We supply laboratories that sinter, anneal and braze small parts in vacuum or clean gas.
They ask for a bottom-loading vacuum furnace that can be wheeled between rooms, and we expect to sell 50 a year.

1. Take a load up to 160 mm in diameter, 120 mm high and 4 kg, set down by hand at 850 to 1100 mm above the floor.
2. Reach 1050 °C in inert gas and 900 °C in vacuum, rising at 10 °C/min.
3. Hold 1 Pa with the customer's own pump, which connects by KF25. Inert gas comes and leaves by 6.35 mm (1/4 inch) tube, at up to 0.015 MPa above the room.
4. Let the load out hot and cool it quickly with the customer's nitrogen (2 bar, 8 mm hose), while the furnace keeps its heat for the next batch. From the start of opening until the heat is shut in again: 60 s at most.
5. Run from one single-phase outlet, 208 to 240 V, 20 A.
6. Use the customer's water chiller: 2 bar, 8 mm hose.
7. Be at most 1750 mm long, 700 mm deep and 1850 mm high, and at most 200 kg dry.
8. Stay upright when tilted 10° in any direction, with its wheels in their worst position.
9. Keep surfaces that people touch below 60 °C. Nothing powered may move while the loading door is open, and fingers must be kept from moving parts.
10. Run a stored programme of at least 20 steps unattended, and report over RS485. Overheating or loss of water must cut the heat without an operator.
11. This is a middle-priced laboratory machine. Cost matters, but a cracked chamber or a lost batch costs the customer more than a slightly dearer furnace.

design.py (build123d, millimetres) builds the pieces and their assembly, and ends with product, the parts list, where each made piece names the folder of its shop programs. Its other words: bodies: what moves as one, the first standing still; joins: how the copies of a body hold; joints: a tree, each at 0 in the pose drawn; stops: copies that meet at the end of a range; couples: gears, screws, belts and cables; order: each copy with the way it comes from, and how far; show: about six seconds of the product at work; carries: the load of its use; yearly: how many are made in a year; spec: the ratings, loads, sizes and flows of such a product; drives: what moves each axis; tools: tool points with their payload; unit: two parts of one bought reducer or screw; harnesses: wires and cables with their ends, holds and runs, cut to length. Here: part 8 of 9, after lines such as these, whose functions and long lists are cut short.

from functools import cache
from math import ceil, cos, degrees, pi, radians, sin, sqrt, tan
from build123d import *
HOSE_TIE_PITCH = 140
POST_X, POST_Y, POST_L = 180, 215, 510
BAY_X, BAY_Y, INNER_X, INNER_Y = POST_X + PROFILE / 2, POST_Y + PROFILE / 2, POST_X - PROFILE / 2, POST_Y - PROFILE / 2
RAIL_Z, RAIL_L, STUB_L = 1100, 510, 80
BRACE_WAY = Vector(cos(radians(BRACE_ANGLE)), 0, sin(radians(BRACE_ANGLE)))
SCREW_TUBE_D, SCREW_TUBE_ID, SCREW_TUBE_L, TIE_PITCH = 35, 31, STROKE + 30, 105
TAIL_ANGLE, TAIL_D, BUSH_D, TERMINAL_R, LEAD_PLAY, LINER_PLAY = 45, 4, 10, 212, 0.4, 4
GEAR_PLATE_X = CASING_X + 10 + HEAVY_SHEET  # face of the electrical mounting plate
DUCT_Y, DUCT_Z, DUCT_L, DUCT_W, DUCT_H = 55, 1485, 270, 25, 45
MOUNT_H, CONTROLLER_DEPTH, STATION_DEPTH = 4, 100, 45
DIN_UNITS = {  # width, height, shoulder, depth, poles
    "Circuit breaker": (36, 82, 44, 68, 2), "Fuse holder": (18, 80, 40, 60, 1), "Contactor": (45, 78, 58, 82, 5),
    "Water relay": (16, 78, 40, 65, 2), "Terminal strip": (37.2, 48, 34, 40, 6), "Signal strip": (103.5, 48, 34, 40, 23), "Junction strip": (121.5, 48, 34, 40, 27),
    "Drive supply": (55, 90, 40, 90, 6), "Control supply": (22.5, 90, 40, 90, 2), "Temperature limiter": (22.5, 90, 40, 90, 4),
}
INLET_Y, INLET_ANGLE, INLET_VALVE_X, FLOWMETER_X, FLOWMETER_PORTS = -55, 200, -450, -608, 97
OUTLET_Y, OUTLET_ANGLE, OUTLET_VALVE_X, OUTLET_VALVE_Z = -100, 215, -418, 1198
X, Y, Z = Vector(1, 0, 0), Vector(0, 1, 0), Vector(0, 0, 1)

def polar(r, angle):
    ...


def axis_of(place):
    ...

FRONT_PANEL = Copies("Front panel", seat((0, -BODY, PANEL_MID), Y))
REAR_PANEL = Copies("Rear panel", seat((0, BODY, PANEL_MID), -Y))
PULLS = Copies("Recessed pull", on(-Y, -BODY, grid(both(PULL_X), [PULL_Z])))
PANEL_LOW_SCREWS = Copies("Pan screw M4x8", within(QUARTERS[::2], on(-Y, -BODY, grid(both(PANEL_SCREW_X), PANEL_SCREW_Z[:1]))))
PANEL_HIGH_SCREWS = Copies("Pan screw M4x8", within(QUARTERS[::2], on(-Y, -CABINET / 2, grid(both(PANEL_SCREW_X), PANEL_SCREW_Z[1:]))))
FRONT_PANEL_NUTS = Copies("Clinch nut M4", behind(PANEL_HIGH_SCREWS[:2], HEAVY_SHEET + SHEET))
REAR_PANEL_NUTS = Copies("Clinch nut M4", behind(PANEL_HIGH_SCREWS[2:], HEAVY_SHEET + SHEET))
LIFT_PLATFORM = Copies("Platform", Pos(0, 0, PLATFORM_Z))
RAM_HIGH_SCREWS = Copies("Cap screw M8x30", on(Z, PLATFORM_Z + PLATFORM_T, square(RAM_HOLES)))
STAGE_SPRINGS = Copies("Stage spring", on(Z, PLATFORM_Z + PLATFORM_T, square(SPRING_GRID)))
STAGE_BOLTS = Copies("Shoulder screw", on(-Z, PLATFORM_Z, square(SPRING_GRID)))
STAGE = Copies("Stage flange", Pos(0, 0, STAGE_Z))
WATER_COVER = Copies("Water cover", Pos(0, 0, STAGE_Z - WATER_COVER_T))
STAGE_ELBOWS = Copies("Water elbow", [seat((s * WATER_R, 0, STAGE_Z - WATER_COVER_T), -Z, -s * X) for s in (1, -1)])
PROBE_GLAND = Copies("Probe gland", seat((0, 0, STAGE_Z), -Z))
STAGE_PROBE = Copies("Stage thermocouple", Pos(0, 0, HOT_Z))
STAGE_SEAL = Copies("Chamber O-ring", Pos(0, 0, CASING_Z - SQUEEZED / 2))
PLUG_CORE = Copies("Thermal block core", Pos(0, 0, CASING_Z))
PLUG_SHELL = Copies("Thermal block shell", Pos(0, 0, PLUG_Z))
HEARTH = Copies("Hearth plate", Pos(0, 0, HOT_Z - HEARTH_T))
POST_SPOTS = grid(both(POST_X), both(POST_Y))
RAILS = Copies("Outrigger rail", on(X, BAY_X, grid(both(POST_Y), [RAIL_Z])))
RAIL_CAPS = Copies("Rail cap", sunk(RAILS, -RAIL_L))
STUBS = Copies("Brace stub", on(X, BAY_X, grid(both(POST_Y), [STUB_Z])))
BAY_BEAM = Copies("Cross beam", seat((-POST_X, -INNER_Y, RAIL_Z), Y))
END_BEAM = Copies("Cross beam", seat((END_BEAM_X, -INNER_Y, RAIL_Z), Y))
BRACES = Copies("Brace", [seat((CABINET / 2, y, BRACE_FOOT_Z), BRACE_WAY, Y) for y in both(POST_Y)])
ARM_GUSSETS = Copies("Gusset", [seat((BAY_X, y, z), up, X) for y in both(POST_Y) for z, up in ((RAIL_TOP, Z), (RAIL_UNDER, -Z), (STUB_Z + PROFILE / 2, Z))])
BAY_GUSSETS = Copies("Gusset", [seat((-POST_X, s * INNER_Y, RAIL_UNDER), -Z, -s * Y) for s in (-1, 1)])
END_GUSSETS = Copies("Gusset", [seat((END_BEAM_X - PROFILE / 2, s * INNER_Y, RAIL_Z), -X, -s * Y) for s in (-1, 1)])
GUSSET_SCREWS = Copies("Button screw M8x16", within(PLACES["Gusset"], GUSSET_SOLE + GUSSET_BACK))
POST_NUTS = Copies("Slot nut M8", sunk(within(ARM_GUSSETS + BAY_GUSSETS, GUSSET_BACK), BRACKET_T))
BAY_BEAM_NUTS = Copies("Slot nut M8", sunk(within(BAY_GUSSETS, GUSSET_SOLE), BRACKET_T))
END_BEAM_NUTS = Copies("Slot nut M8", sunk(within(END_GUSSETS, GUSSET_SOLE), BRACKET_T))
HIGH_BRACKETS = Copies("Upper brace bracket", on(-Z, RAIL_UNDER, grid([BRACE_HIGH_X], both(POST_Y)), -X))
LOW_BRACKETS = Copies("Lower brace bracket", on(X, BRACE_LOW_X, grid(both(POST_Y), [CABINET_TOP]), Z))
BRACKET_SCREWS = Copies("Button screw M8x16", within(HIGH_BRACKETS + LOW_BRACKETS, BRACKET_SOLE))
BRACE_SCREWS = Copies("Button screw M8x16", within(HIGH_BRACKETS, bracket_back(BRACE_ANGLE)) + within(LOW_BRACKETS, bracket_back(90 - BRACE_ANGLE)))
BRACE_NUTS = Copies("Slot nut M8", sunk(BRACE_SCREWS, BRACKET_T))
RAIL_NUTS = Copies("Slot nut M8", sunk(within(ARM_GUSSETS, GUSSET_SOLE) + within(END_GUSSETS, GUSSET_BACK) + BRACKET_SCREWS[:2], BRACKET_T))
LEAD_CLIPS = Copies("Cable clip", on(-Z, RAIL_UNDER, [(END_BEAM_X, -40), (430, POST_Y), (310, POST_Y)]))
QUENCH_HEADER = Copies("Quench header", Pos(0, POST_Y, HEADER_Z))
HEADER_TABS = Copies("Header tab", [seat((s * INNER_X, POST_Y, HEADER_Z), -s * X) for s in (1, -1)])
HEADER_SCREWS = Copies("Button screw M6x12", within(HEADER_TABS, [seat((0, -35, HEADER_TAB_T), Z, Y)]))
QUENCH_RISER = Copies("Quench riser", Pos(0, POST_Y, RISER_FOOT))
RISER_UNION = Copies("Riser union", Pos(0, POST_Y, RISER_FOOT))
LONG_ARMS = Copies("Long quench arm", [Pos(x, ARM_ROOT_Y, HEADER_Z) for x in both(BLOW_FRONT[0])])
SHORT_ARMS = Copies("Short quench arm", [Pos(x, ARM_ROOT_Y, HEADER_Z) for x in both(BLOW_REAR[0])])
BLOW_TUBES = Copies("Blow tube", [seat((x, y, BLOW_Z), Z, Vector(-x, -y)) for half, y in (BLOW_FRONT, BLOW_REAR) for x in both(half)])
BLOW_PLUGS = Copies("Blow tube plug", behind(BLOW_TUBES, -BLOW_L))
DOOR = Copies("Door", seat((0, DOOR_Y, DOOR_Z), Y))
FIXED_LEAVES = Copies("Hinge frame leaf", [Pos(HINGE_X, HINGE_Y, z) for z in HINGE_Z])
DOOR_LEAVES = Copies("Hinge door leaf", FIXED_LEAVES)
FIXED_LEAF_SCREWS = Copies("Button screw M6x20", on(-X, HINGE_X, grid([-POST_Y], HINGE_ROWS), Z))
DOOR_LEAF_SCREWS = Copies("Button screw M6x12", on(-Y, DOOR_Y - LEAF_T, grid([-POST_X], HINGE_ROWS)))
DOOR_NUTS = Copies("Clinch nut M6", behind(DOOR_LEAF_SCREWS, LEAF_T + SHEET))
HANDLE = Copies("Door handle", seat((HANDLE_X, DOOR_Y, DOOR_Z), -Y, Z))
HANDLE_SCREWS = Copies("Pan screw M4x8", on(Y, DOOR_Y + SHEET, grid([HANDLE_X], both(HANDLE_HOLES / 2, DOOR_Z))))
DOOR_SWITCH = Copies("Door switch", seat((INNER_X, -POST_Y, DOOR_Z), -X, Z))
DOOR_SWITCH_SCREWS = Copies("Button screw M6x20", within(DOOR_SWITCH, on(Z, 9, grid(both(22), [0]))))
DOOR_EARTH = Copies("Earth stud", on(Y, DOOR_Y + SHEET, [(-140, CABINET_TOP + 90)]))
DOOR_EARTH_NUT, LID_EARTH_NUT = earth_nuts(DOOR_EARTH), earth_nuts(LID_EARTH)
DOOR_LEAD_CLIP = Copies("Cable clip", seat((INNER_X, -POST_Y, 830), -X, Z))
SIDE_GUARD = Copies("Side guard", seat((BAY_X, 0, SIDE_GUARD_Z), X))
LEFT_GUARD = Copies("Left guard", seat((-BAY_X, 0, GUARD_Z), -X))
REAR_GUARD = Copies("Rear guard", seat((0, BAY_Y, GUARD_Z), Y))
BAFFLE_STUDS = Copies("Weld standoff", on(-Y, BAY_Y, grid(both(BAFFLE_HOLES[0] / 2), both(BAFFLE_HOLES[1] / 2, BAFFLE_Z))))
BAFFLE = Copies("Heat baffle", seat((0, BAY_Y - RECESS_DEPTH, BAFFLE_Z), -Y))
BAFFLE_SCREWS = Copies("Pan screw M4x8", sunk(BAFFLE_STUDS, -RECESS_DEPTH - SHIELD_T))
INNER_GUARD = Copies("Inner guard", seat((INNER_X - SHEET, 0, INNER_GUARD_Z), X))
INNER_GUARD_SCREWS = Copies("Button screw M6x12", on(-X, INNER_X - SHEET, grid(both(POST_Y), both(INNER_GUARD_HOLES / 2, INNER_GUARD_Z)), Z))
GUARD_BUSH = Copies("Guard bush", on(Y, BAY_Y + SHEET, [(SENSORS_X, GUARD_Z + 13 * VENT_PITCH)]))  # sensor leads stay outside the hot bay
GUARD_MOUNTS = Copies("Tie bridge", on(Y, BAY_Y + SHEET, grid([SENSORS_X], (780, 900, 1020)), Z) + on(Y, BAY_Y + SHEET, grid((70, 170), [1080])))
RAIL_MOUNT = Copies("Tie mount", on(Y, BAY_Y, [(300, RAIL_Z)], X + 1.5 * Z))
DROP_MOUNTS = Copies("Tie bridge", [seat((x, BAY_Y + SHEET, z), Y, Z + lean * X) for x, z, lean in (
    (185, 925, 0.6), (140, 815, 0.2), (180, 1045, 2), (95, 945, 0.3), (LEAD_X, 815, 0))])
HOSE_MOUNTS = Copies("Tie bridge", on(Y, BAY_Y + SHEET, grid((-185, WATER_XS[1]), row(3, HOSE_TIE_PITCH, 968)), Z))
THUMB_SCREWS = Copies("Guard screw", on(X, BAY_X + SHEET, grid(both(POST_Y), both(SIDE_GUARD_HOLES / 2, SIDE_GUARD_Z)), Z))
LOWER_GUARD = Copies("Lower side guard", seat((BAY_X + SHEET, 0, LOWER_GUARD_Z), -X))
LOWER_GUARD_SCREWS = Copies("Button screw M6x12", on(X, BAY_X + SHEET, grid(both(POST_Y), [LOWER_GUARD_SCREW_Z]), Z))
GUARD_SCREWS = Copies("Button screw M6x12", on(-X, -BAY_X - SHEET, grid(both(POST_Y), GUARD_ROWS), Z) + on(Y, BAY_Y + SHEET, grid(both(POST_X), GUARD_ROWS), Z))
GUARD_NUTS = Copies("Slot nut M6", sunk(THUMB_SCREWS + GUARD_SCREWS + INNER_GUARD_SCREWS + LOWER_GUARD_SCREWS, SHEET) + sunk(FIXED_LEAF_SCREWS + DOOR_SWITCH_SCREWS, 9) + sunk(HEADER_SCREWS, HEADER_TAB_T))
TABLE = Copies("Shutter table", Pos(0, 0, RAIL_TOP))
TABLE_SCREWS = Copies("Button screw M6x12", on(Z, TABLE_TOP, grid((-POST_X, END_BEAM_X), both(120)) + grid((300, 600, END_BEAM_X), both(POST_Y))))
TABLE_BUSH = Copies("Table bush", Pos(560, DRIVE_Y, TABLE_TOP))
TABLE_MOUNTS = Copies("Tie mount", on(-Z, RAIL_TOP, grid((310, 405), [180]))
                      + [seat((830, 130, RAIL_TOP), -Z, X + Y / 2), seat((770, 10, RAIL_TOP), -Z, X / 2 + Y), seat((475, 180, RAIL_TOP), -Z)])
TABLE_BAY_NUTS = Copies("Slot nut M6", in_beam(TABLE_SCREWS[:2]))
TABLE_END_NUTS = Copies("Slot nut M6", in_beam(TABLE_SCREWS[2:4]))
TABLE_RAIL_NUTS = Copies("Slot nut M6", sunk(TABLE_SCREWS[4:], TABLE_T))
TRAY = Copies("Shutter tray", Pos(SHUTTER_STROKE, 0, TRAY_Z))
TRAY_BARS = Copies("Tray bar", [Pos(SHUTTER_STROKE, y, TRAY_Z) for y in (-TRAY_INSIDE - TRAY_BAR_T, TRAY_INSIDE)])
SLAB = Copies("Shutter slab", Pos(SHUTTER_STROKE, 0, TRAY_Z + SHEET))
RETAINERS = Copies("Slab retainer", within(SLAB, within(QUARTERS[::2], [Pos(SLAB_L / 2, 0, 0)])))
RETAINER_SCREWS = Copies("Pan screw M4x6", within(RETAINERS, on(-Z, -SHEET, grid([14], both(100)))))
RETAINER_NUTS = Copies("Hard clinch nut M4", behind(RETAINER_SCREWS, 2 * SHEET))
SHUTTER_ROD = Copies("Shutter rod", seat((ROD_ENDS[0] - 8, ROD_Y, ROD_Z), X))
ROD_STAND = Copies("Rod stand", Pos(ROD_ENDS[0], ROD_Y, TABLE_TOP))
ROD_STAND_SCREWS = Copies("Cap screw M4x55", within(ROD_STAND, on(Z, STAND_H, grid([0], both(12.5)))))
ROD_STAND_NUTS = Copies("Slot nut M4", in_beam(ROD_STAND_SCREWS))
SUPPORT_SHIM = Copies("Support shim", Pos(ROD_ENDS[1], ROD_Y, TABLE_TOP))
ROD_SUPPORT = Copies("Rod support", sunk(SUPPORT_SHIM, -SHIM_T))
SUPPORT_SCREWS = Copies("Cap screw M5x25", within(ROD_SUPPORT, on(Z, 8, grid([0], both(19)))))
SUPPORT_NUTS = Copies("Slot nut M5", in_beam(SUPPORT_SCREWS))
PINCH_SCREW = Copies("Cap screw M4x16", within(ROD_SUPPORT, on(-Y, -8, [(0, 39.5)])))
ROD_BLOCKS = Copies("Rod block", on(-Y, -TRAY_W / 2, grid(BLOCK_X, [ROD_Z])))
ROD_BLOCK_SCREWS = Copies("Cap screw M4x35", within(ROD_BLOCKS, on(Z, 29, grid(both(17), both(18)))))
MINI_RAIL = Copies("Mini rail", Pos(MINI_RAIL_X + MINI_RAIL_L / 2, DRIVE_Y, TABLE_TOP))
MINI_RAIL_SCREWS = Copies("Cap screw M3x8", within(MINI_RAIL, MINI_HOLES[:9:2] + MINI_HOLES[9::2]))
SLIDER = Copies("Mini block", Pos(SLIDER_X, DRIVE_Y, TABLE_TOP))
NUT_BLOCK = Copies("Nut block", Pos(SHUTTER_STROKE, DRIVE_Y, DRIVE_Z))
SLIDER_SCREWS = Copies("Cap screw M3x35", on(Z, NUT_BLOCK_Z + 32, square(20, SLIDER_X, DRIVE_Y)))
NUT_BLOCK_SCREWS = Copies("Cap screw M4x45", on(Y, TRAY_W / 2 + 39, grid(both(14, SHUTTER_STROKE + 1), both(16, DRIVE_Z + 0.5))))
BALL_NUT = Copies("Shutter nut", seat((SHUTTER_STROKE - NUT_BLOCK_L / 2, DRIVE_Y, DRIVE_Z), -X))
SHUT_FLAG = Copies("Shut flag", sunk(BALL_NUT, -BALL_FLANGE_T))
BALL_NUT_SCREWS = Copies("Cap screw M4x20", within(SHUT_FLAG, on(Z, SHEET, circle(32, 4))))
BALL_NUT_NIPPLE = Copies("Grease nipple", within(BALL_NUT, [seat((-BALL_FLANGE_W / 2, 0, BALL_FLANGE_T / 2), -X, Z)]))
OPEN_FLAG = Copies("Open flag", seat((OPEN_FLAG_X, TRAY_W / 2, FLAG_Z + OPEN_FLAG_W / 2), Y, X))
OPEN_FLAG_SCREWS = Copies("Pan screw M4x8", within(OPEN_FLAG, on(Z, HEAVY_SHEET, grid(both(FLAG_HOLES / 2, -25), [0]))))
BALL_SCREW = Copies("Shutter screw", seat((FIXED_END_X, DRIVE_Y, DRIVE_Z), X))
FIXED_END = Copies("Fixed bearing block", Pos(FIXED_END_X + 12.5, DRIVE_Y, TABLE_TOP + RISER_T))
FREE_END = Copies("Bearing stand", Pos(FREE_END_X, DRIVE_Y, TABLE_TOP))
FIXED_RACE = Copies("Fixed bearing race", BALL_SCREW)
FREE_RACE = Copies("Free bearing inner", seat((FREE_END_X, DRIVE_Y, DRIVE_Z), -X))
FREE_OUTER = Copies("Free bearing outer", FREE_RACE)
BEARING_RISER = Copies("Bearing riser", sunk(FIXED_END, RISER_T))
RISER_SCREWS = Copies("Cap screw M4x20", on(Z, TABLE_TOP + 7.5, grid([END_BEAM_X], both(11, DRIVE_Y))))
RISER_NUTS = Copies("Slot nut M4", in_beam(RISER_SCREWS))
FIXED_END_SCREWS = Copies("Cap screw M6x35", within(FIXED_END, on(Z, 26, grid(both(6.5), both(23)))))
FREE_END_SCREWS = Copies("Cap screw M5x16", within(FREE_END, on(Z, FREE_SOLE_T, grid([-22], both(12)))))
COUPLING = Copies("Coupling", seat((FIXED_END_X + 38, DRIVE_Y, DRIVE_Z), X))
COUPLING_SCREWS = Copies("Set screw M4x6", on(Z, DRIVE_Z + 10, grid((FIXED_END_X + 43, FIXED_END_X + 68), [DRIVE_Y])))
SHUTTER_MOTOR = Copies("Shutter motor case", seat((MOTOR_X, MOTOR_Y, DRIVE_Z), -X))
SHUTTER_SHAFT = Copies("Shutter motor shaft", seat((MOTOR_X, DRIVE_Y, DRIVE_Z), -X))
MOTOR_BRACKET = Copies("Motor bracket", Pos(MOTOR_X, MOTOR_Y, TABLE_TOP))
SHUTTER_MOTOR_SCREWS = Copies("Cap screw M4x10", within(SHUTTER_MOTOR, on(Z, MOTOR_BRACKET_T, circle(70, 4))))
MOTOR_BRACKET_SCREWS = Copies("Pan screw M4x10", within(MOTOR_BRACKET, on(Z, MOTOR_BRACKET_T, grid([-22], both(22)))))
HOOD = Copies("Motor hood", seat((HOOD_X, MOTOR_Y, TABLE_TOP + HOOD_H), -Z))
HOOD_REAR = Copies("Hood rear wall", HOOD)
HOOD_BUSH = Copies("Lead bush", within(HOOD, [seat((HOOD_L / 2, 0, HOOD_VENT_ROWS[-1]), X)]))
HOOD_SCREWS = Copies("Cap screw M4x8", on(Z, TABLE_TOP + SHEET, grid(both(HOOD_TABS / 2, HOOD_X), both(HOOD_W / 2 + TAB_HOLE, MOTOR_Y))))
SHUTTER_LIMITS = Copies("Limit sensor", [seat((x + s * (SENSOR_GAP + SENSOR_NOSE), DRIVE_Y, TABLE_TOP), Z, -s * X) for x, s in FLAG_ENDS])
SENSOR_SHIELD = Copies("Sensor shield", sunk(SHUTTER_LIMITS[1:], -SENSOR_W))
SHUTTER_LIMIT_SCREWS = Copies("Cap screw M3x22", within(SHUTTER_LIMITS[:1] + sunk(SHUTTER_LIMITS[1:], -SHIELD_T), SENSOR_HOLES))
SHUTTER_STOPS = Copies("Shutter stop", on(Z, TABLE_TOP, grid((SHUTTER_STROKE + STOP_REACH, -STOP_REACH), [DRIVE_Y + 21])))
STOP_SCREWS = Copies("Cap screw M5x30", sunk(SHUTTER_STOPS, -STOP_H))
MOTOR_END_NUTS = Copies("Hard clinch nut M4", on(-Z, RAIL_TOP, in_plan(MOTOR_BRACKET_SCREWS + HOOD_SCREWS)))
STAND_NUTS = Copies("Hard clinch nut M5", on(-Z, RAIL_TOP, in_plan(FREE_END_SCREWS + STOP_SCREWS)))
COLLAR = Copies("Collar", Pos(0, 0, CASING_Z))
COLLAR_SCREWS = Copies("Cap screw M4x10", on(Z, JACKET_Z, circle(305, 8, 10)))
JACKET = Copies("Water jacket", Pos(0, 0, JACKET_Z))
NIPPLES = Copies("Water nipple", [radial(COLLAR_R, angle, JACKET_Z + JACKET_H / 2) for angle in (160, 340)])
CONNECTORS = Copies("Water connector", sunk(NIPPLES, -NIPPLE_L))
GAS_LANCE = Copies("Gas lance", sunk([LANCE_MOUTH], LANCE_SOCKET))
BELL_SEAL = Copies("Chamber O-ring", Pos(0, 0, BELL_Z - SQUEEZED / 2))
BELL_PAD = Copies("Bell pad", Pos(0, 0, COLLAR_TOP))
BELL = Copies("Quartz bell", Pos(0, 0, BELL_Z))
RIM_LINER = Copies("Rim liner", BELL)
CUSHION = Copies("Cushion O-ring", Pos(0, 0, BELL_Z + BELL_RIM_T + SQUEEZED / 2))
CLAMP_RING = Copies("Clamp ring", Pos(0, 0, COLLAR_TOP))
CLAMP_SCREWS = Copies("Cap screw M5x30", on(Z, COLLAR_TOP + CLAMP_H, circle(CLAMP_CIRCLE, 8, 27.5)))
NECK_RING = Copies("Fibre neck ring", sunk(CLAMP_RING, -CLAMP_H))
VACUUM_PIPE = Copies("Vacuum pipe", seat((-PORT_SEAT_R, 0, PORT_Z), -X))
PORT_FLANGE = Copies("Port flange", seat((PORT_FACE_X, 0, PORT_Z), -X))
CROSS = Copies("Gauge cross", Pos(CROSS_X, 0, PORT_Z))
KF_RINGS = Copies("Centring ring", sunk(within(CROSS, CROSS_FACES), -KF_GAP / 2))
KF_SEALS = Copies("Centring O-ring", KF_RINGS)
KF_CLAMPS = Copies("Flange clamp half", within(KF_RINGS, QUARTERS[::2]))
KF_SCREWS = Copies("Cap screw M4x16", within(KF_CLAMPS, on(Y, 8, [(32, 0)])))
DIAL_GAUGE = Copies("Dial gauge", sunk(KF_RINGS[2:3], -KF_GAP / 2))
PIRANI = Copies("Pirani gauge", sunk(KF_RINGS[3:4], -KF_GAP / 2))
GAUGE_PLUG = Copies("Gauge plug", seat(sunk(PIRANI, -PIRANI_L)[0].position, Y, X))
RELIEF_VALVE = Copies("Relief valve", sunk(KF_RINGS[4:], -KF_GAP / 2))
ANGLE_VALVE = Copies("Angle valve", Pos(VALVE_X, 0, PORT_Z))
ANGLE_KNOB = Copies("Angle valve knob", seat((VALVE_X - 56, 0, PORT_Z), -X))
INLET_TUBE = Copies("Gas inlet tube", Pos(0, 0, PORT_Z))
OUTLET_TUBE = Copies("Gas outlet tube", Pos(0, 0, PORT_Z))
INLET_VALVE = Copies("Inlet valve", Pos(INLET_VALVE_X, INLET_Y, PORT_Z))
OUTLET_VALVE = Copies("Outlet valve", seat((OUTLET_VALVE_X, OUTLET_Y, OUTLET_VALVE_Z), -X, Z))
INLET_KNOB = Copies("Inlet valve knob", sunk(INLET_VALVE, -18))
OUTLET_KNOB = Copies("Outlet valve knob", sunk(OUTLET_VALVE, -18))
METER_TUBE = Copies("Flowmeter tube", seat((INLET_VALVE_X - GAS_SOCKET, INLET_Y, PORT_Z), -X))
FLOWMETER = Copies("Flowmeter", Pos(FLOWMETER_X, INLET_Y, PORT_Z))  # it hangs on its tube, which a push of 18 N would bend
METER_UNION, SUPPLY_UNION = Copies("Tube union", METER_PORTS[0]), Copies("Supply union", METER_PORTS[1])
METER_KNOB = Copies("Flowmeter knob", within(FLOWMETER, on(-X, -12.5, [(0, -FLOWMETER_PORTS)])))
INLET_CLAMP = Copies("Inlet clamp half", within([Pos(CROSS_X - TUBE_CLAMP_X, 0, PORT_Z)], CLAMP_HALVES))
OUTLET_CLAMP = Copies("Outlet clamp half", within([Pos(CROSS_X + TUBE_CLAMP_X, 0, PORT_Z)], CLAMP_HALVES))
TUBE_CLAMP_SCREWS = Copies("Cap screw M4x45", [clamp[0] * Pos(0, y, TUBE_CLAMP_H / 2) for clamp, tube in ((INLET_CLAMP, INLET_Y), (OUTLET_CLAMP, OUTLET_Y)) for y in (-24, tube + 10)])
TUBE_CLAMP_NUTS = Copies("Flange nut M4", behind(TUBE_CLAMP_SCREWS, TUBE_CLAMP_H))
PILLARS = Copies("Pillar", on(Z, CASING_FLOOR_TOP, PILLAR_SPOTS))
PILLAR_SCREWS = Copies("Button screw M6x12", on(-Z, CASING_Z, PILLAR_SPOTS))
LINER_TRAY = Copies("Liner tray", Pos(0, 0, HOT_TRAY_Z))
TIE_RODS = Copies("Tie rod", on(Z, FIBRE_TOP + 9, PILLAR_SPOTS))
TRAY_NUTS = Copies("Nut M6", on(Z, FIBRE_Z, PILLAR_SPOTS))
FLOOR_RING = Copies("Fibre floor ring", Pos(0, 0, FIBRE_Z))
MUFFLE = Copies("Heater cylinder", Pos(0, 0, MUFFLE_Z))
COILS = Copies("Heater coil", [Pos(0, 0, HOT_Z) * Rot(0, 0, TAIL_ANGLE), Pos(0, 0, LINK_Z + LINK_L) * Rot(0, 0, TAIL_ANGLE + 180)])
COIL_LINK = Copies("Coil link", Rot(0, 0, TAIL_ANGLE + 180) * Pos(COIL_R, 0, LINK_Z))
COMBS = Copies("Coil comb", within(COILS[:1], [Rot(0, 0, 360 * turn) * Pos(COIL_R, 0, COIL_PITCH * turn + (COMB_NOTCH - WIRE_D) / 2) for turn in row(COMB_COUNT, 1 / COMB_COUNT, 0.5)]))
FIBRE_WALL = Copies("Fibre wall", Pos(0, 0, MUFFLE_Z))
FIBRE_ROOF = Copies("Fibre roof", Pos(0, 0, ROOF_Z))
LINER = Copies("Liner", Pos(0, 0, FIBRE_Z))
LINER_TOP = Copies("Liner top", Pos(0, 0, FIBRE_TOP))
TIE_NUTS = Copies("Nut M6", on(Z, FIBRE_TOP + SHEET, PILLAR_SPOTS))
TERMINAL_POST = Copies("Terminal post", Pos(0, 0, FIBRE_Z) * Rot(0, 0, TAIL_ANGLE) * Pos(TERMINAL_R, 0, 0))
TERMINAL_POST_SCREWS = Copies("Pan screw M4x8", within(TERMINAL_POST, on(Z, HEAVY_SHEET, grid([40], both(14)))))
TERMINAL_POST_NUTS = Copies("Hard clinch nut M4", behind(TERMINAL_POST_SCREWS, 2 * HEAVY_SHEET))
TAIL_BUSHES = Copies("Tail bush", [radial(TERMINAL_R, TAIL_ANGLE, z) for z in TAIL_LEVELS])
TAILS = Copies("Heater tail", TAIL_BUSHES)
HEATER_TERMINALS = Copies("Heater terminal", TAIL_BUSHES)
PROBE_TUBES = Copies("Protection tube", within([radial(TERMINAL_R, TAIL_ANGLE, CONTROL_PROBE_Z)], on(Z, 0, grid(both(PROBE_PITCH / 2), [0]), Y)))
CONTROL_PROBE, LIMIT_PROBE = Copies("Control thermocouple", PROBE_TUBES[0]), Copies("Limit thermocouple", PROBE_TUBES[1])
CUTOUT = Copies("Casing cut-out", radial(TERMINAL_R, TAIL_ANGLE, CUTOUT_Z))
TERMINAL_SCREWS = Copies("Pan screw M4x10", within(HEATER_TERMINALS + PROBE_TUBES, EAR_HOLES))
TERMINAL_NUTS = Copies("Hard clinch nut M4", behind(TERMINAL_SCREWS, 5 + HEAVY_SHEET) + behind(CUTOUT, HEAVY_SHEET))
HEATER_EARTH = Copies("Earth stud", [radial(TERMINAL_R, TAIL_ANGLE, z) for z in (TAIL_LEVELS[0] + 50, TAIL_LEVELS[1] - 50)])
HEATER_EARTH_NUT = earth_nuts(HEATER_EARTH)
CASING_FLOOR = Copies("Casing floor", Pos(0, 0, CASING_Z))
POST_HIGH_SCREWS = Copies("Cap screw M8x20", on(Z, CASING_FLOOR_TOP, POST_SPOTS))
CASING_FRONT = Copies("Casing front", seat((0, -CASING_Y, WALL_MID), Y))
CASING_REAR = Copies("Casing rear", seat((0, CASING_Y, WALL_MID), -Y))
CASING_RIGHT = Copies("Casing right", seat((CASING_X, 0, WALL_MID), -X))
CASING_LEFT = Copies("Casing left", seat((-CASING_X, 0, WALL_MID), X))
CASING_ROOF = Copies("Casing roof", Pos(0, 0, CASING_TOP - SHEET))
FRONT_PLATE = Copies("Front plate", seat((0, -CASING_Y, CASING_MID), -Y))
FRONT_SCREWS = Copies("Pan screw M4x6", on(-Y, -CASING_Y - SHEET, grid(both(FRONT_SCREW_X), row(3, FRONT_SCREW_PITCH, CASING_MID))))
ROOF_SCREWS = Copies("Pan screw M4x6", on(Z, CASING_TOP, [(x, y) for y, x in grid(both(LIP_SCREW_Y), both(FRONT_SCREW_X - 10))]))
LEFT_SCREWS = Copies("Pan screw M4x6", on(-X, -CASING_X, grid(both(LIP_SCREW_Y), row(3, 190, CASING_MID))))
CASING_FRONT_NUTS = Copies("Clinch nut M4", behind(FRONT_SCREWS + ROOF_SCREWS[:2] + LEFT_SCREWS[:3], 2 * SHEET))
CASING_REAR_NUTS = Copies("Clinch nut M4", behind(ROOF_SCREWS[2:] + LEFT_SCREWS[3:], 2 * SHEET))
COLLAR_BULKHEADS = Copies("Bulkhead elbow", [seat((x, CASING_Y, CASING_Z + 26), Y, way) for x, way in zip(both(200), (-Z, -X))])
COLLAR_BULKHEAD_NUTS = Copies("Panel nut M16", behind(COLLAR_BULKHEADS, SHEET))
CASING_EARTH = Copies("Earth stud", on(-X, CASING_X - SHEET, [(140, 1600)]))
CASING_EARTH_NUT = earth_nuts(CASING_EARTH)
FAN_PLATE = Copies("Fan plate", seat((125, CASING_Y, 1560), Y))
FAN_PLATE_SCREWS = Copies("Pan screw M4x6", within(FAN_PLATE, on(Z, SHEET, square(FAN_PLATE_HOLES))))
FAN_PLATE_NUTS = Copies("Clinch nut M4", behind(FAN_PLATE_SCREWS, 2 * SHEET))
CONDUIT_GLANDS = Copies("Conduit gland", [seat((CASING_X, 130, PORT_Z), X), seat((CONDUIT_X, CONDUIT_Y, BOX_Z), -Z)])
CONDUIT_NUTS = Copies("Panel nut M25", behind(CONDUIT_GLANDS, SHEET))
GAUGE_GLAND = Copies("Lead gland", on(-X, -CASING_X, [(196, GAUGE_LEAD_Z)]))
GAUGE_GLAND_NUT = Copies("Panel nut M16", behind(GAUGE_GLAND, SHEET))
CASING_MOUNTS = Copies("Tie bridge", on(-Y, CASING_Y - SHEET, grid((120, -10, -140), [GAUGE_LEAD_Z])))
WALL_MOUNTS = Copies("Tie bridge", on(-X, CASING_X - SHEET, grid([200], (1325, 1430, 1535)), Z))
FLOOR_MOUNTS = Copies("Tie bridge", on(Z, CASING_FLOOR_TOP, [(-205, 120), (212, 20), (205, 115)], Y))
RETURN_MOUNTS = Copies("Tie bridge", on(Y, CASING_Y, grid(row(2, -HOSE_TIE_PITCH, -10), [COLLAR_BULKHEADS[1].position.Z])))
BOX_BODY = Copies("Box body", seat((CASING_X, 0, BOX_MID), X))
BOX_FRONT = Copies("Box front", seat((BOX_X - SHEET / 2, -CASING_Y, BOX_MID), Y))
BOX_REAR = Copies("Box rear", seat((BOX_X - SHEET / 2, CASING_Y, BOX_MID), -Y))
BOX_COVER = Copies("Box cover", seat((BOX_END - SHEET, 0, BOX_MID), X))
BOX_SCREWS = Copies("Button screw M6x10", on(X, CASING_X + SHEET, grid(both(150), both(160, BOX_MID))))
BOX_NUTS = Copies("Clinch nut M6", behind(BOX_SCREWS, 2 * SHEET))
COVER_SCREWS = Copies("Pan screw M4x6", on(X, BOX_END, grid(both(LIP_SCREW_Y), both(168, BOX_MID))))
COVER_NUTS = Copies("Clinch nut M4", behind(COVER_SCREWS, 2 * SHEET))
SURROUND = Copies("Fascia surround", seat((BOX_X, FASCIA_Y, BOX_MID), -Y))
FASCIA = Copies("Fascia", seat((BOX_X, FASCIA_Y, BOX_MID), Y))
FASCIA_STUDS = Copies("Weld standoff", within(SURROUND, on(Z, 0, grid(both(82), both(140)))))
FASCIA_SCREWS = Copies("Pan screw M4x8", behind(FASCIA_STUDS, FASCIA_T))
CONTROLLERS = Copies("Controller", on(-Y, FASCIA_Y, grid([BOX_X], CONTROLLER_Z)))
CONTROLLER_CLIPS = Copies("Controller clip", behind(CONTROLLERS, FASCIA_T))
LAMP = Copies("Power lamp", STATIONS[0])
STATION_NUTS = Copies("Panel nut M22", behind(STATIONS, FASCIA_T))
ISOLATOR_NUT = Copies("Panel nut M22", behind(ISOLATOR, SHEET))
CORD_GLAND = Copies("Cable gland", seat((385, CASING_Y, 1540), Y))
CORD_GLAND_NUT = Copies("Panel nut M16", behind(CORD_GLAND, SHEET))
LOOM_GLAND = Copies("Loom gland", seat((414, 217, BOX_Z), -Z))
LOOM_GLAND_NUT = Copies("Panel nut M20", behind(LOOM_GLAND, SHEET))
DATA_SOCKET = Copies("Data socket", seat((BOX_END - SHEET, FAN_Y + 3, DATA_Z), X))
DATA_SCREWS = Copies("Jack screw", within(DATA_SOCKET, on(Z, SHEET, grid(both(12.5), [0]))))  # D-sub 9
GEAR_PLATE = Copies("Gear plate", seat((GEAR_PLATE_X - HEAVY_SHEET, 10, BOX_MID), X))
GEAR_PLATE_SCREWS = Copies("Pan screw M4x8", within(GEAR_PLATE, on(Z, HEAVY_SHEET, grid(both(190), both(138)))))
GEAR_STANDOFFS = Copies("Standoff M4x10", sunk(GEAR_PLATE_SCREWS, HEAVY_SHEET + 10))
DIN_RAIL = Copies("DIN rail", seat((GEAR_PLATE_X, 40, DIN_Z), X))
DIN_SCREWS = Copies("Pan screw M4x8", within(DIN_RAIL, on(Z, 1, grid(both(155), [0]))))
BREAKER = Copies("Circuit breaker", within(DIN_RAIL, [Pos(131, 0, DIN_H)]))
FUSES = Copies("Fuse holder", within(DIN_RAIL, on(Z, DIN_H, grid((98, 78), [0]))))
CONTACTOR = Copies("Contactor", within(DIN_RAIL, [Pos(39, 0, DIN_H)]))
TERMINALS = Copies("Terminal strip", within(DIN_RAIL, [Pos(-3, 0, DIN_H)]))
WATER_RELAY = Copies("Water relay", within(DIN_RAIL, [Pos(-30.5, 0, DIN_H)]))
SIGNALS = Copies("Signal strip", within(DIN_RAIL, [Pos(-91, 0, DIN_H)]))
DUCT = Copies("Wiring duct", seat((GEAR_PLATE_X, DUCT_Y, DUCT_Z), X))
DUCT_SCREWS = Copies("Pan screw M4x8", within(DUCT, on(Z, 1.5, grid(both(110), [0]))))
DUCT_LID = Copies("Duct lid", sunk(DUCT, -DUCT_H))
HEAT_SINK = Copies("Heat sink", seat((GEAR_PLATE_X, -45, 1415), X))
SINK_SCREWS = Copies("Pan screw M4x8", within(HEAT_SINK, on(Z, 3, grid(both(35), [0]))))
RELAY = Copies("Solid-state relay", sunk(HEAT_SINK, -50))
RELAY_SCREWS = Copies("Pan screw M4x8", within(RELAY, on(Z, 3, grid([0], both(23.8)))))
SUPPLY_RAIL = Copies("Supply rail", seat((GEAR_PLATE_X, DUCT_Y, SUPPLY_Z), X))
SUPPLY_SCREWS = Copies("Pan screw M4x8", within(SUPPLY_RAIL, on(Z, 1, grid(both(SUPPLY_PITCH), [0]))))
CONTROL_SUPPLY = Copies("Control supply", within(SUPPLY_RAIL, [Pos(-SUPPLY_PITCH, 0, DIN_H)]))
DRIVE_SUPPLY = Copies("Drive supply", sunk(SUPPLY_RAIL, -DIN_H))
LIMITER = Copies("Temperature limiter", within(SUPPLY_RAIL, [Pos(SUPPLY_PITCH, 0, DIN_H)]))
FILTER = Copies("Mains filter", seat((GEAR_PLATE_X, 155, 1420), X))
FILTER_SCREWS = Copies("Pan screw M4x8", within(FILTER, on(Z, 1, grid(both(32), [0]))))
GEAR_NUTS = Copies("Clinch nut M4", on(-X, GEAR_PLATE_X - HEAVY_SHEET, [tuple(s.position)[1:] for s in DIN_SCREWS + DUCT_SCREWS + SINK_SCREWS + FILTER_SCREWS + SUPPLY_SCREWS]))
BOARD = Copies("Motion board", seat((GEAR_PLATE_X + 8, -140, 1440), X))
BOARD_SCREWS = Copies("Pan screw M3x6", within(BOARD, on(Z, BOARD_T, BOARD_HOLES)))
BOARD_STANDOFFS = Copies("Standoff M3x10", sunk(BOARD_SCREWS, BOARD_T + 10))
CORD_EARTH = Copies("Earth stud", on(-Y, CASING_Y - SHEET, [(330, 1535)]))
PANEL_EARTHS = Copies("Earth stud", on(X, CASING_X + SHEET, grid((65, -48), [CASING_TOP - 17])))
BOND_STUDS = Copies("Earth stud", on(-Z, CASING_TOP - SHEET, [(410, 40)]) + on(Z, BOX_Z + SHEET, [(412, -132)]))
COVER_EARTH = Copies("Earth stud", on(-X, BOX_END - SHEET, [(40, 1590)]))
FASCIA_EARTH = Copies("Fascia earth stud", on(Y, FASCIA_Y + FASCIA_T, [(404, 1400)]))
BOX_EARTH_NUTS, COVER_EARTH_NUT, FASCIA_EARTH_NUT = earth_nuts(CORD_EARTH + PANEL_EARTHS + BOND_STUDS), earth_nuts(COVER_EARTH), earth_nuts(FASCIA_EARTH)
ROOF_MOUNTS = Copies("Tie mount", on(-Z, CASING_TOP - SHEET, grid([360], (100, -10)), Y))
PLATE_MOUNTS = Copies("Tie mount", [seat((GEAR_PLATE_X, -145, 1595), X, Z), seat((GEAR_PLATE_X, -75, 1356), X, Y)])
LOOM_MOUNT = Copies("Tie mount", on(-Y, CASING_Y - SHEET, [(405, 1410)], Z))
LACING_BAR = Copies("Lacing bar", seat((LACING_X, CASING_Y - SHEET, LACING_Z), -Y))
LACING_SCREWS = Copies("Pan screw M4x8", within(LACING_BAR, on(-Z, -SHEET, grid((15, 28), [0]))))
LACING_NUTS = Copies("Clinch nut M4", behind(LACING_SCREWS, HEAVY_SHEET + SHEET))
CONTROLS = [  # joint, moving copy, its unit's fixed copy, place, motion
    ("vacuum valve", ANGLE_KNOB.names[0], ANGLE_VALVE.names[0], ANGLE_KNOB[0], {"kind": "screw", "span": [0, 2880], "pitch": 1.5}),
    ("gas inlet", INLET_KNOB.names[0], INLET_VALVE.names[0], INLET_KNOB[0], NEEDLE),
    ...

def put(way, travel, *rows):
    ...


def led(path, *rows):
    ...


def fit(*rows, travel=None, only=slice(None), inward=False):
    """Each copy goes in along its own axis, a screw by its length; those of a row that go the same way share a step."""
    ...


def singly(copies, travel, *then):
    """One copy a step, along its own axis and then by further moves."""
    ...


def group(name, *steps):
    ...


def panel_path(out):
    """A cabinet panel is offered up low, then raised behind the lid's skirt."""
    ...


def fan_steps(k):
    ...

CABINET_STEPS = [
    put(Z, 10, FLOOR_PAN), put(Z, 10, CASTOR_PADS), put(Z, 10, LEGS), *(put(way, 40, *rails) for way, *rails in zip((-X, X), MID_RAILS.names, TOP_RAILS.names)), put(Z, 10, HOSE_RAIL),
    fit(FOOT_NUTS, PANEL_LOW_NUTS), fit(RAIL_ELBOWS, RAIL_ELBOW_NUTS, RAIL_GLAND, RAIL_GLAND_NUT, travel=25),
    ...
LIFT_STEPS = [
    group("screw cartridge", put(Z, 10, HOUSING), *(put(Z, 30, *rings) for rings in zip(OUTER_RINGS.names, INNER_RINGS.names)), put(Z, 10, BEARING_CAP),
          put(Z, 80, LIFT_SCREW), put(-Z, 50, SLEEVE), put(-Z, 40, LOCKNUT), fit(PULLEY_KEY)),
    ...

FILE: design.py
FRAME_STEPS = [
    put(Z, POST_L, POST_NUTS, GUARD_NUTS),
    group("quench", put(Z, 10, QUENCH_HEADER), fit(HEADER_TABS, inward=True), put(-Z, 10, QUENCH_RISER), put(-Y, 10, LONG_ARMS, SHORT_ARMS), put(Z, 15, BLOW_TUBES), put(Z, 10, BLOW_PLUGS)),
    put(Z, 570, "@quench"), fit(HEADER_SCREWS), put(-Z, 25, RISER_UNION),
    put(X, 20, LOWER_GUARD), fit(LOWER_GUARD_SCREWS),  # before stubs and braces shut it in
    put(X, 30, RAILS, STUBS), put(X, RAIL_L, RAIL_NUTS, TABLE_RAIL_NUTS),
    group("bay beam", put(Z, 10, BAY_BEAM), put(Y, 2 * INNER_Y, BAY_BEAM_NUTS, TABLE_BAY_NUTS, ROD_STAND_NUTS)), put(-X, 50, "@bay beam"),
    group("end beam", put(Z, 10, END_BEAM), put(Y, 2 * INNER_Y, END_BEAM_NUTS, TABLE_END_NUTS, SUPPORT_NUTS, RISER_NUTS)), put(Z, 50, "@end beam"),
    put(X, 50, ARM_GUSSETS), put(-Z, 50, BAY_GUSSETS, END_GUSSETS), singly(GUSSET_SCREWS, 45), put(Z, 180, INNER_GUARD), fit(INNER_GUARD_SCREWS),
    *(step for k, way in enumerate((-Y, Y)) for step in (
        group(f"brace {k + 1}", put(Z, 10, BRACES.names[k]), put(BRACE_WAY, 140, BRACE_NUTS.names[k]), put(-BRACE_WAY, 140, BRACE_NUTS.names[k + 2])),
        put(X, 110, f"@brace {k + 1}"), put(way, 50, HIGH_BRACKETS.names[k], LOW_BRACKETS.names[k]))),
    fit(BRACKET_SCREWS, BRACE_SCREWS), fit(RAIL_CAPS, RAIL_MOUNT, travel=15), singly(LEAD_CLIPS, 15),
]
# The shoulder screws have four turns in hand before they load the springs. The casing is later shifted on its posts until the collar is central on the block.
STAGE_STEPS = [
    put(Z, 100, LIFT_PLATFORM), fit(RAM_HIGH_SCREWS), put(Z, 80, STAGE_SPRINGS),
    group("stage", put(Z, 10, STAGE), put(-Z, 10, WATER_COVER), fit(STAGE_ELBOWS, PROBE_GLAND, travel=10), put(-Z, 240, STAGE_PROBE), put(Z, 200, STAGE_SEAL)),
    put(Z, 100, "@stage"), fit(STAGE_BOLTS, travel=70),
]

SHUTTER_STEPS = [
    *(group(f"retainer {k + 1}", put(Z, 10, name), fit(RETAINER_NUTS, only=slice(2 * k, 2 * k + 2))) for k, name in enumerate(RETAINERS.names)),
    group("tray", put(Z, 10, TRAY), put(Z, 60, TRAY_BARS), put(Z, 60, "@retainer 1"), put(Z, 60, "@retainer 2"), fit(RETAINER_SCREWS), put(Z, 60, SLAB),
          fit(ROD_BLOCKS, ROD_BLOCK_SCREWS), put(X, 760, SHUTTER_ROD), put(-X, 20, ROD_STAND), put(X, 20, ROD_SUPPORT), fit(PINCH_SCREW, travel=22)),
    group("shutter drive", put(Z, 10, NUT_BLOCK), put(-X, 360, BALL_SCREW, BALL_NUT), put(-X, 480, SHUT_FLAG), fit(BALL_NUT_SCREWS, BALL_NUT_NIPPLE),
          put(X, 60, FIXED_END, FIXED_RACE), put(-X, 15, FREE_OUTER, FREE_RACE), put(-X, 20, FREE_END), put(X, 20, COUPLING)),
    group("table", put(Z, 10, TABLE), fit(MOTOR_END_NUTS, STAND_NUTS), put(Z, 20, MINI_RAIL, SLIDER), fit(MINI_RAIL_SCREWS, travel=16, only=slice(-1)),
          [put(Z, 16, MINI_RAIL_SCREWS.names[-1])[0] | {"aside": {"Mini block-1": -60 * X}}],
          fit(SHUTTER_LIMITS, SENSOR_SHIELD, SHUTTER_LIMIT_SCREWS, SHUTTER_STOPS, STOP_SCREWS), fit(TABLE_BUSH, TABLE_MOUNTS, travel=10), fit(MOTOR_BRACKET, MOTOR_BRACKET_SCREWS)),
    put(Z, 280, "@table"), fit(TABLE_SCREWS), fit(BEARING_RISER, RISER_SCREWS, travel=26),
    put(Z, 60, "@shutter drive"), fit(FIXED_END_SCREWS, FREE_END_SCREWS, SLIDER_SCREWS, travel=55),
    fit(SUPPORT_SHIM), put(Z, 80, "@tray"), fit(SUPPORT_SCREWS, ROD_STAND_SCREWS), fit(NUT_BLOCK_SCREWS, OPEN_FLAG, OPEN_FLAG_SCREWS, travel=55),
    put(X, 40, SHUTTER_MOTOR, SHUTTER_SHAFT), fit(SHUTTER_MOTOR_SCREWS), fit(COUPLING_SCREWS, travel=12),
    group("hood", put(Z, 10, HOOD), put(Y, 10, HOOD_REAR)),
    put(Z, 110, "@hood"), fit(HOOD_SCREWS), fit(HOOD_BUSH, travel=10),
]
FURNACE_STEPS = [
    group("casing", put(Z, 10, CASING_FLOOR), put(X, 20, CASING_RIGHT), put(-Y, 30, CASING_FRONT), put(Y, 30, CASING_REAR),
          fit(CASING_FRONT_NUTS, CASING_REAR_NUTS, FAN_PLATE_NUTS, BOX_NUTS), fit(CASING_EARTH, CASING_EARTH_NUT, travel=12), fit(CASING_MOUNTS, WALL_MOUNTS, FLOOR_MOUNTS, RETURN_MOUNTS)),
    put(Z, 200, "@casing"), *(led([32 * Z, -y / 4 * Y], name) for name, (_, y) in zip(POST_HIGH_SCREWS.names, POST_SPOTS)),
    group("collar", put(Z, 10, COLLAR), put(Z, 70, JACKET), fit(NIPPLES, VACUUM_PIPE, PORT_FLANGE, travel=10),
          put(Vector(*polar(1, INLET_ANGLE)), 15, INLET_TUBE), put(Vector(*polar(1, OUTLET_ANGLE)), 15, OUTLET_TUBE), fit(CONNECTORS, travel=10)),
    led([200 * Z, -420 * X], "@collar"), fit(COLLAR_SCREWS),
    put(Z, 490, PLUG_CORE), put(Z, 490, PLUG_SHELL), put(Z, 310, HEARTH), put(Z, 420, GAS_LANCE),
    put(Z, 420, BELL_SEAL, BELL_PAD), put(Z, 420, BELL), put(Z, 420, RIM_LINER, CUSHION), put(Z, 420, CLAMP_RING), fit(CLAMP_SCREWS), put(Z, 420, NECK_RING),
    fit(COLLAR_BULKHEADS, COLLAR_BULKHEAD_NUTS, travel=25), fit(CONDUIT_GLANDS, CONDUIT_NUTS, travel=12, only=slice(1)),
    group("element", put(Z, 10, COILS.names[0]), put(Z, 10, COIL_LINK), put(Z, 10, COILS.names[1]), *(put(-Plane(place).x_dir, 10, name) for name, place in zip(COMBS.names, COMBS))),
    group("terminal post", put(Z, 10, TERMINAL_POST), fit(TERMINAL_NUTS, HEATER_EARTH)),
    group("hot zone", put(Z, 10, LINER_TRAY), fit(TERMINAL_POST_NUTS), put(-Z, 20, PILLARS), put(Z, 20, TIE_RODS), put(Z, 380, TRAY_NUTS), put(Z, 380, FLOOR_RING),
          put(Z, 320, "@element"), put(Z, 310, MUFFLE), put(Z, 310, FIBRE_WALL), put(Z, 380, LINER), put(Vector(*polar(1, TAIL_ANGLE)), 70, "@terminal post"), fit(TERMINAL_POST_SCREWS),
          fit(CUTOUT, TAIL_BUSHES, TAILS, HEATER_TERMINALS, PROBE_TUBES, CONTROL_PROBE, LIMIT_PROBE, travel=100),
          fit(TERMINAL_SCREWS), fit(HEATER_EARTH_NUT, travel=12), put(Z, 70, FIBRE_ROOF), put(Z, 20, LINER_TOP), put(Z, 12, TIE_NUTS)),
    put(Z, 490, "@hot zone"), singly(PILLAR_SCREWS, 14),
    group("casing fan", put(Z, 10, FAN_PLATE), fan_steps(1)), put(Y, 40, "@casing fan"), fit(FAN_PLATE_SCREWS),
    group("left wall", put(Z, 10, CASING_LEFT), fit(GAUGE_GLAND, GAUGE_GLAND_NUT, travel=12)), put(-X, 220, "@left wall"), fit(LEFT_SCREWS),
]
GAS_STEPS = [
    *(group(f"centring ring {k + 1}", put(Z, 10, KF_RINGS.names[k]), fit(KF_SEALS, travel=10, only=slice(k, k + 1))) for k in range(len(KF_RINGS))),
    put(-X, 10, "@centring ring 1"), put(-X, 10, CROSS), put(-X, 10, "@centring ring 2"), put(-X, 10, ANGLE_VALVE, ANGLE_KNOB),
    put(Z, 10, "@centring ring 3"), fit(DIAL_GAUGE), put(Y, 10, "@centring ring 4"), fit(PIRANI, GAUGE_PLUG, travel=10), put(-Z, 10, "@centring ring 5"), fit(RELIEF_VALVE),
    *(put(Plane(place).y_dir, 22, name) for name, place in zip(KF_CLAMPS.names, KF_CLAMPS)), singly(KF_SCREWS, 18),
    fit(INLET_CLAMP, OUTLET_CLAMP, travel=16), fit(TUBE_CLAMP_SCREWS), fit(TUBE_CLAMP_NUTS, travel=9),
    put(-X, 15, INLET_VALVE, INLET_KNOB), put(-Z, 15, OUTLET_VALVE, OUTLET_KNOB), put(-X, 15, METER_TUBE),
    group("flowmeter", put(Z, 10, FLOWMETER, METER_KNOB), fit(METER_UNION, SUPPLY_UNION, travel=10)), put(-X, 15, "@flowmeter"),
]
CONTROL_STEPS = [
    group("gear plate", put(Z, 10, GEAR_PLATE), fit(BOARD_STANDOFFS, GEAR_NUTS),
          fit(DIN_RAIL, DIN_SCREWS, BREAKER, FUSES, CONTACTOR, TERMINALS, SIGNALS, DUCT, DUCT_SCREWS, HEAT_SINK, SINK_SCREWS,
              RELAY, RELAY_SCREWS, PLATE_MOUNTS, FILTER, FILTER_SCREWS, BOARD, BOARD_SCREWS, SUPPLY_RAIL, SUPPLY_SCREWS, CONTROL_SUPPLY, DRIVE_SUPPLY, LIMITER)),
    group("box front", put(Z, 10, BOX_FRONT), put(Y, 25, SURROUND, FASCIA_STUDS), fit(COVER_NUTS, only=slice(2))),
    group("box rear", put(Z, 10, BOX_REAR), fit(COVER_NUTS, only=slice(2, 4))),
    group("fascia", put(Z, 10, FASCIA), fit(FASCIA_EARTH, FASCIA_EARTH_NUT, travel=12)),
    group("lacing bar", put(Z, 10, LACING_BAR), fit(LACING_NUTS)),
    group("control box", put(Z, 10, BOX_BODY), put(-Y, 30, "@box front"), put(Y, 30, "@box rear"), fit(GEAR_STANDOFFS, ROOF_MOUNTS), fit(CORD_EARTH, PANEL_EARTHS, BOND_STUDS, BOX_EARTH_NUTS, travel=12),
          led([5 * Y, 200 * X], "@fascia"), fit(FASCIA_SCREWS), put(X, 200, "@gear plate"), fit(GEAR_PLATE_SCREWS), fit(WATER_RELAY, travel=200),
          fit(CORD_GLAND, LOOM_GLAND, travel=12), *(singly(nuts, 12, -40 * Y, 80 * X) for nuts in (CORD_GLAND_NUT, LOOM_GLAND_NUT)),
          fit(CONDUIT_GLANDS, CONDUIT_NUTS, travel=12, only=slice(1, 2)), led([-30 * Y, 60 * X], "@lacing bar"), fit(LACING_SCREWS), singly(LOOM_MOUNT, 40, 80 * X)),
    put(X, 40, "@control box"), fit(BOX_SCREWS),
    fit(CONTROLLERS, travel=105), fit(CONTROLLER_CLIPS, travel=99), fit(LAMP, travel=50),
    *(put(axis_of(place), 50, fixed, moving) for _, moving, fixed, place, _ in CONTROLS[5:]), fit(STATION_NUTS, ISOLATOR_NUT, travel=46),
    group("box cover", put(Z, 10, BOX_COVER), fit(COVER_EARTH, COVER_EARTH_NUT, travel=12), fan_steps(0), put(-X, 10, DATA_SOCKET), fit(DATA_SCREWS)),
]
COVER_STEPS = [
    fit(DUCT_LID), put(X, 40, "@box cover"), fit(COVER_SCREWS, CASING_ROOF, ROOF_SCREWS, FRONT_PLATE, FRONT_SCREWS),
    group("rear guard", put(Z, 10, REAR_GUARD), fit(GUARD_MOUNTS, DROP_MOUNTS, HOSE_MOUNTS, BAFFLE_STUDS, BAFFLE, BAFFLE_SCREWS)),
    fit(DOOR_SWITCH, DOOR_SWITCH_SCREWS, SIDE_GUARD, LEFT_GUARD), led([10 * Y, 8 * Z, 25 * Y], "@rear guard"), fit(GUARD_SCREWS),
    fit(THUMB_SCREWS, DOOR_LEAD_CLIP, GUARD_BUSH, travel=14),
    group("door", put(Z, 10, DOOR), fit(DOOR_EARTH, DOOR_EARTH_NUT, travel=12), fit(DOOR_NUTS, HANDLE, HANDLE_SCREWS), *(put(-X, 60, *pair) for pair in zip(FIXED_LEAVES.names, DOOR_LEAVES.names)), fit(DOOR_LEAF_SCREWS)),
    put(-Y, 60, "@door"), fit(FIXED_LEAF_SCREWS),
    group("rear panel", put(Z, 10, REAR_PANEL), fit(REAR_PANEL_NUTS)), led(panel_path(Y), "@rear panel"),
    group("front panel", put(Z, 10, FRONT_PANEL), fit(FRONT_PANEL_NUTS), fit(PULLS, travel=20)), led(panel_path(-Y), "@front panel"),
    fit(PANEL_LOW_SCREWS, PANEL_HIGH_SCREWS),
]
ORDER = [s for module in (CABINET_STEPS, LIFT_STEPS, FRAME_STEPS, STAGE_STEPS, SHUTTER_STEPS, FURNACE_STEPS, GAS_STEPS, CONTROL_STEPS, COVER_STEPS) for part in module for s in part]

# ---------------------------------------------------------------- wires and hoses
#
# 230 V, 16 A   mains cord > main switch > breaker C20 > filter > solid-state relay > contactor (both poles) > terminals 2, 3 > "Heater" (nickel-plated, 260 C) > both coils
# 230 V, 4 A    fuse 1 > both controllers, lamp, stop switch > red button > both controllers' alarms > green button or holding contact > water relay > limiter > contactor coil
# 230 V, 4 A    fuse 2 > control supply, limiter
# 24 V, 5 A     stop switch (230 V pole) > drive supply > board's door relay > its reversing relays, set by the two selectors > signal strip > "Motion" > junction strip
#               > lift motor (4.5 A) or shutter motor (1 A, fused at 1.6). Stop and door each cut the motors' power, even if a reversing relay has welded
# 24 V, 1.3 A   control supply > board > signal strip > both fans and the Pirani gauge, which run on after a stop
# Control 24 V  board > stop switch (24 V pole) > "Motion" > four limit sensors, door switch. These feed every relay's coil, so a stop or a broken lead drops them
# Interlocks    raise: shutter open; advance: stage down; lower: the gauge reads room pressure; any move: door shut
# Heat permit   top limit or shut limit (stage or shutter closes the mouth) > flow switch > water relay. An open mouth drops the contactor until green is pressed again
# Limits        limit thermocouple (fixed in the hot zone) and casing cut-out (the fan has failed) > "Heater" > limiter
# Signals       control thermocouple > "Heater" > controller 1 > relay input; stage thermocouple > "Motion" > controller 2; RS485 > data socket
# Earth         cord > box > its cover, its fascia, terminal 1 and its rail > hot zone > casing; over "Motion" the lift's frame > cabinet top > door
# Neutral       terminals 4 to 6 are its bar
# Water, 2 bar  inlet > hose rail > stage > hose rail > up behind the bay > collar > down behind the bay > flow switch, which is the outlet
# Cooling air   room > filter > casing fan > round and over the liner > slots in the left wall and roof; 110 m3/h carry 950 W away 27 K warmer

DOWN_THE_TUBE = ["tube1", TIE_PITCH, "tube2", TIE_PITCH, "tube3", TIE_PITCH, "tube4"]
ALONG_THE_GUARD = ["guard1", HOSE_TIE_PITCH, "guard2", HOSE_TIE_PITCH, "guard3"]


def spot(place, x=0, y=0, z=0):
    return (place * Pos(x, y, z)).position


def mouth(copies, k, by, z, back=False):
    """A wire or hose end on a copy's own axis."""
    return {"on": copies.names[k], "by": by, "at": spot(copies[k], z=z), "out": axis_of(copies[k]) * (-1 if back else 1)}

def poles(unit, side, first, last, k=0):
    """Ferrules, crimped on after threading, in neighbouring poles of a unit on a rail, from above (side 1) or below (-1)."""
    width, height, shoulder, _, count = DIN_UNITS[unit.names[k].rpartition("-")[0]]
    pitch, frame = width / count, Plane(unit[k])
    at = spot(unit[k], (first + last - count - 1) / 2 * pitch, side * height / 2, shoulder - 12)
    return {"on": unit.names[k], "by": "ferrule", "at": at, "out": side * frame.y_dir, "row": frame.x_dir, "pitch": pitch, "fitted_in_place": True}


def tags(copies, k, by, at, pitch, along=None):
    """A row of terminals on a unit's face, or on its back if they lie behind its seat."""
    frame = Plane(copies[k])
    return {"on": copies.names[k], "by": by, "at": spot(copies[k], *at), "out": frame.z_dir * (1 if at[2] > 0 else -1), "row": along or frame.x_dir, "pitch": pitch, "fitted_in_place": True}


def contacts(copies, k=0, y=0, pitch=9):
    return tags(copies, k, "ferrule", (0, y, -STATION_DEPTH), pitch)


def controller_row(k, column):
    """Low voltage (-1), thermocouple (0) or mains (1)."""
    return tags(CONTROLLERS, k, "ferrule", (34 * column, 0, -CONTROLLER_DEPTH), 8, Z)


def on_board(reference):
    return {"board": BOARD.names[0], "ref": reference}


def breakout(x, y, z, along):
    return {"at": [x, y, z], "along": along}


def in_duct(y):
    return breakout(GEAR_PLATE_X + 28, y, DUCT_Z, Y)


def tied(mounts, k, d, aside=Vector()):
    """A bundle d across, tied to a mount."""
    return {"tie": mounts.names[k], "at": spot(mounts[k], z=MOUNT_H + d / 2) + aside, "along": Plane(mounts[k]).x_dir}


def ties(name, mounts, which, d):
    """Numbered holds on some of these mounts, closed once the rear guard is on."""
    return {f"{name}{i + 1}": tied(mounts, k, d) | {"after": "@rear guard"} for i, k in enumerate(which)}


def link(name, a, b, wires, *way, holds=None, after=ISOLATOR_NUT):
    """Wires in the control box from pin to like pin, as (net, size and colour, amps)."""
    return {"name": name, "after": after.names[0], "ends": {"a": a, "b": b}, "holds": holds or {}, "runs": dressed(["a", *way, "b"]),
            "wires": [[net, f"a.{k + 1}", f"b.{k + 1}", *wire] for k, (net, *wire) in enumerate(wires)]}


def mains_pair(net):
    return [(f"{net} L", *LIVE), (f"{net} N", *NEUTRAL)]


def chain(net, wire, amps, *pins):
    return [[net, a, b, wire, amps] for a, b in zip(pins, pins[1:])]
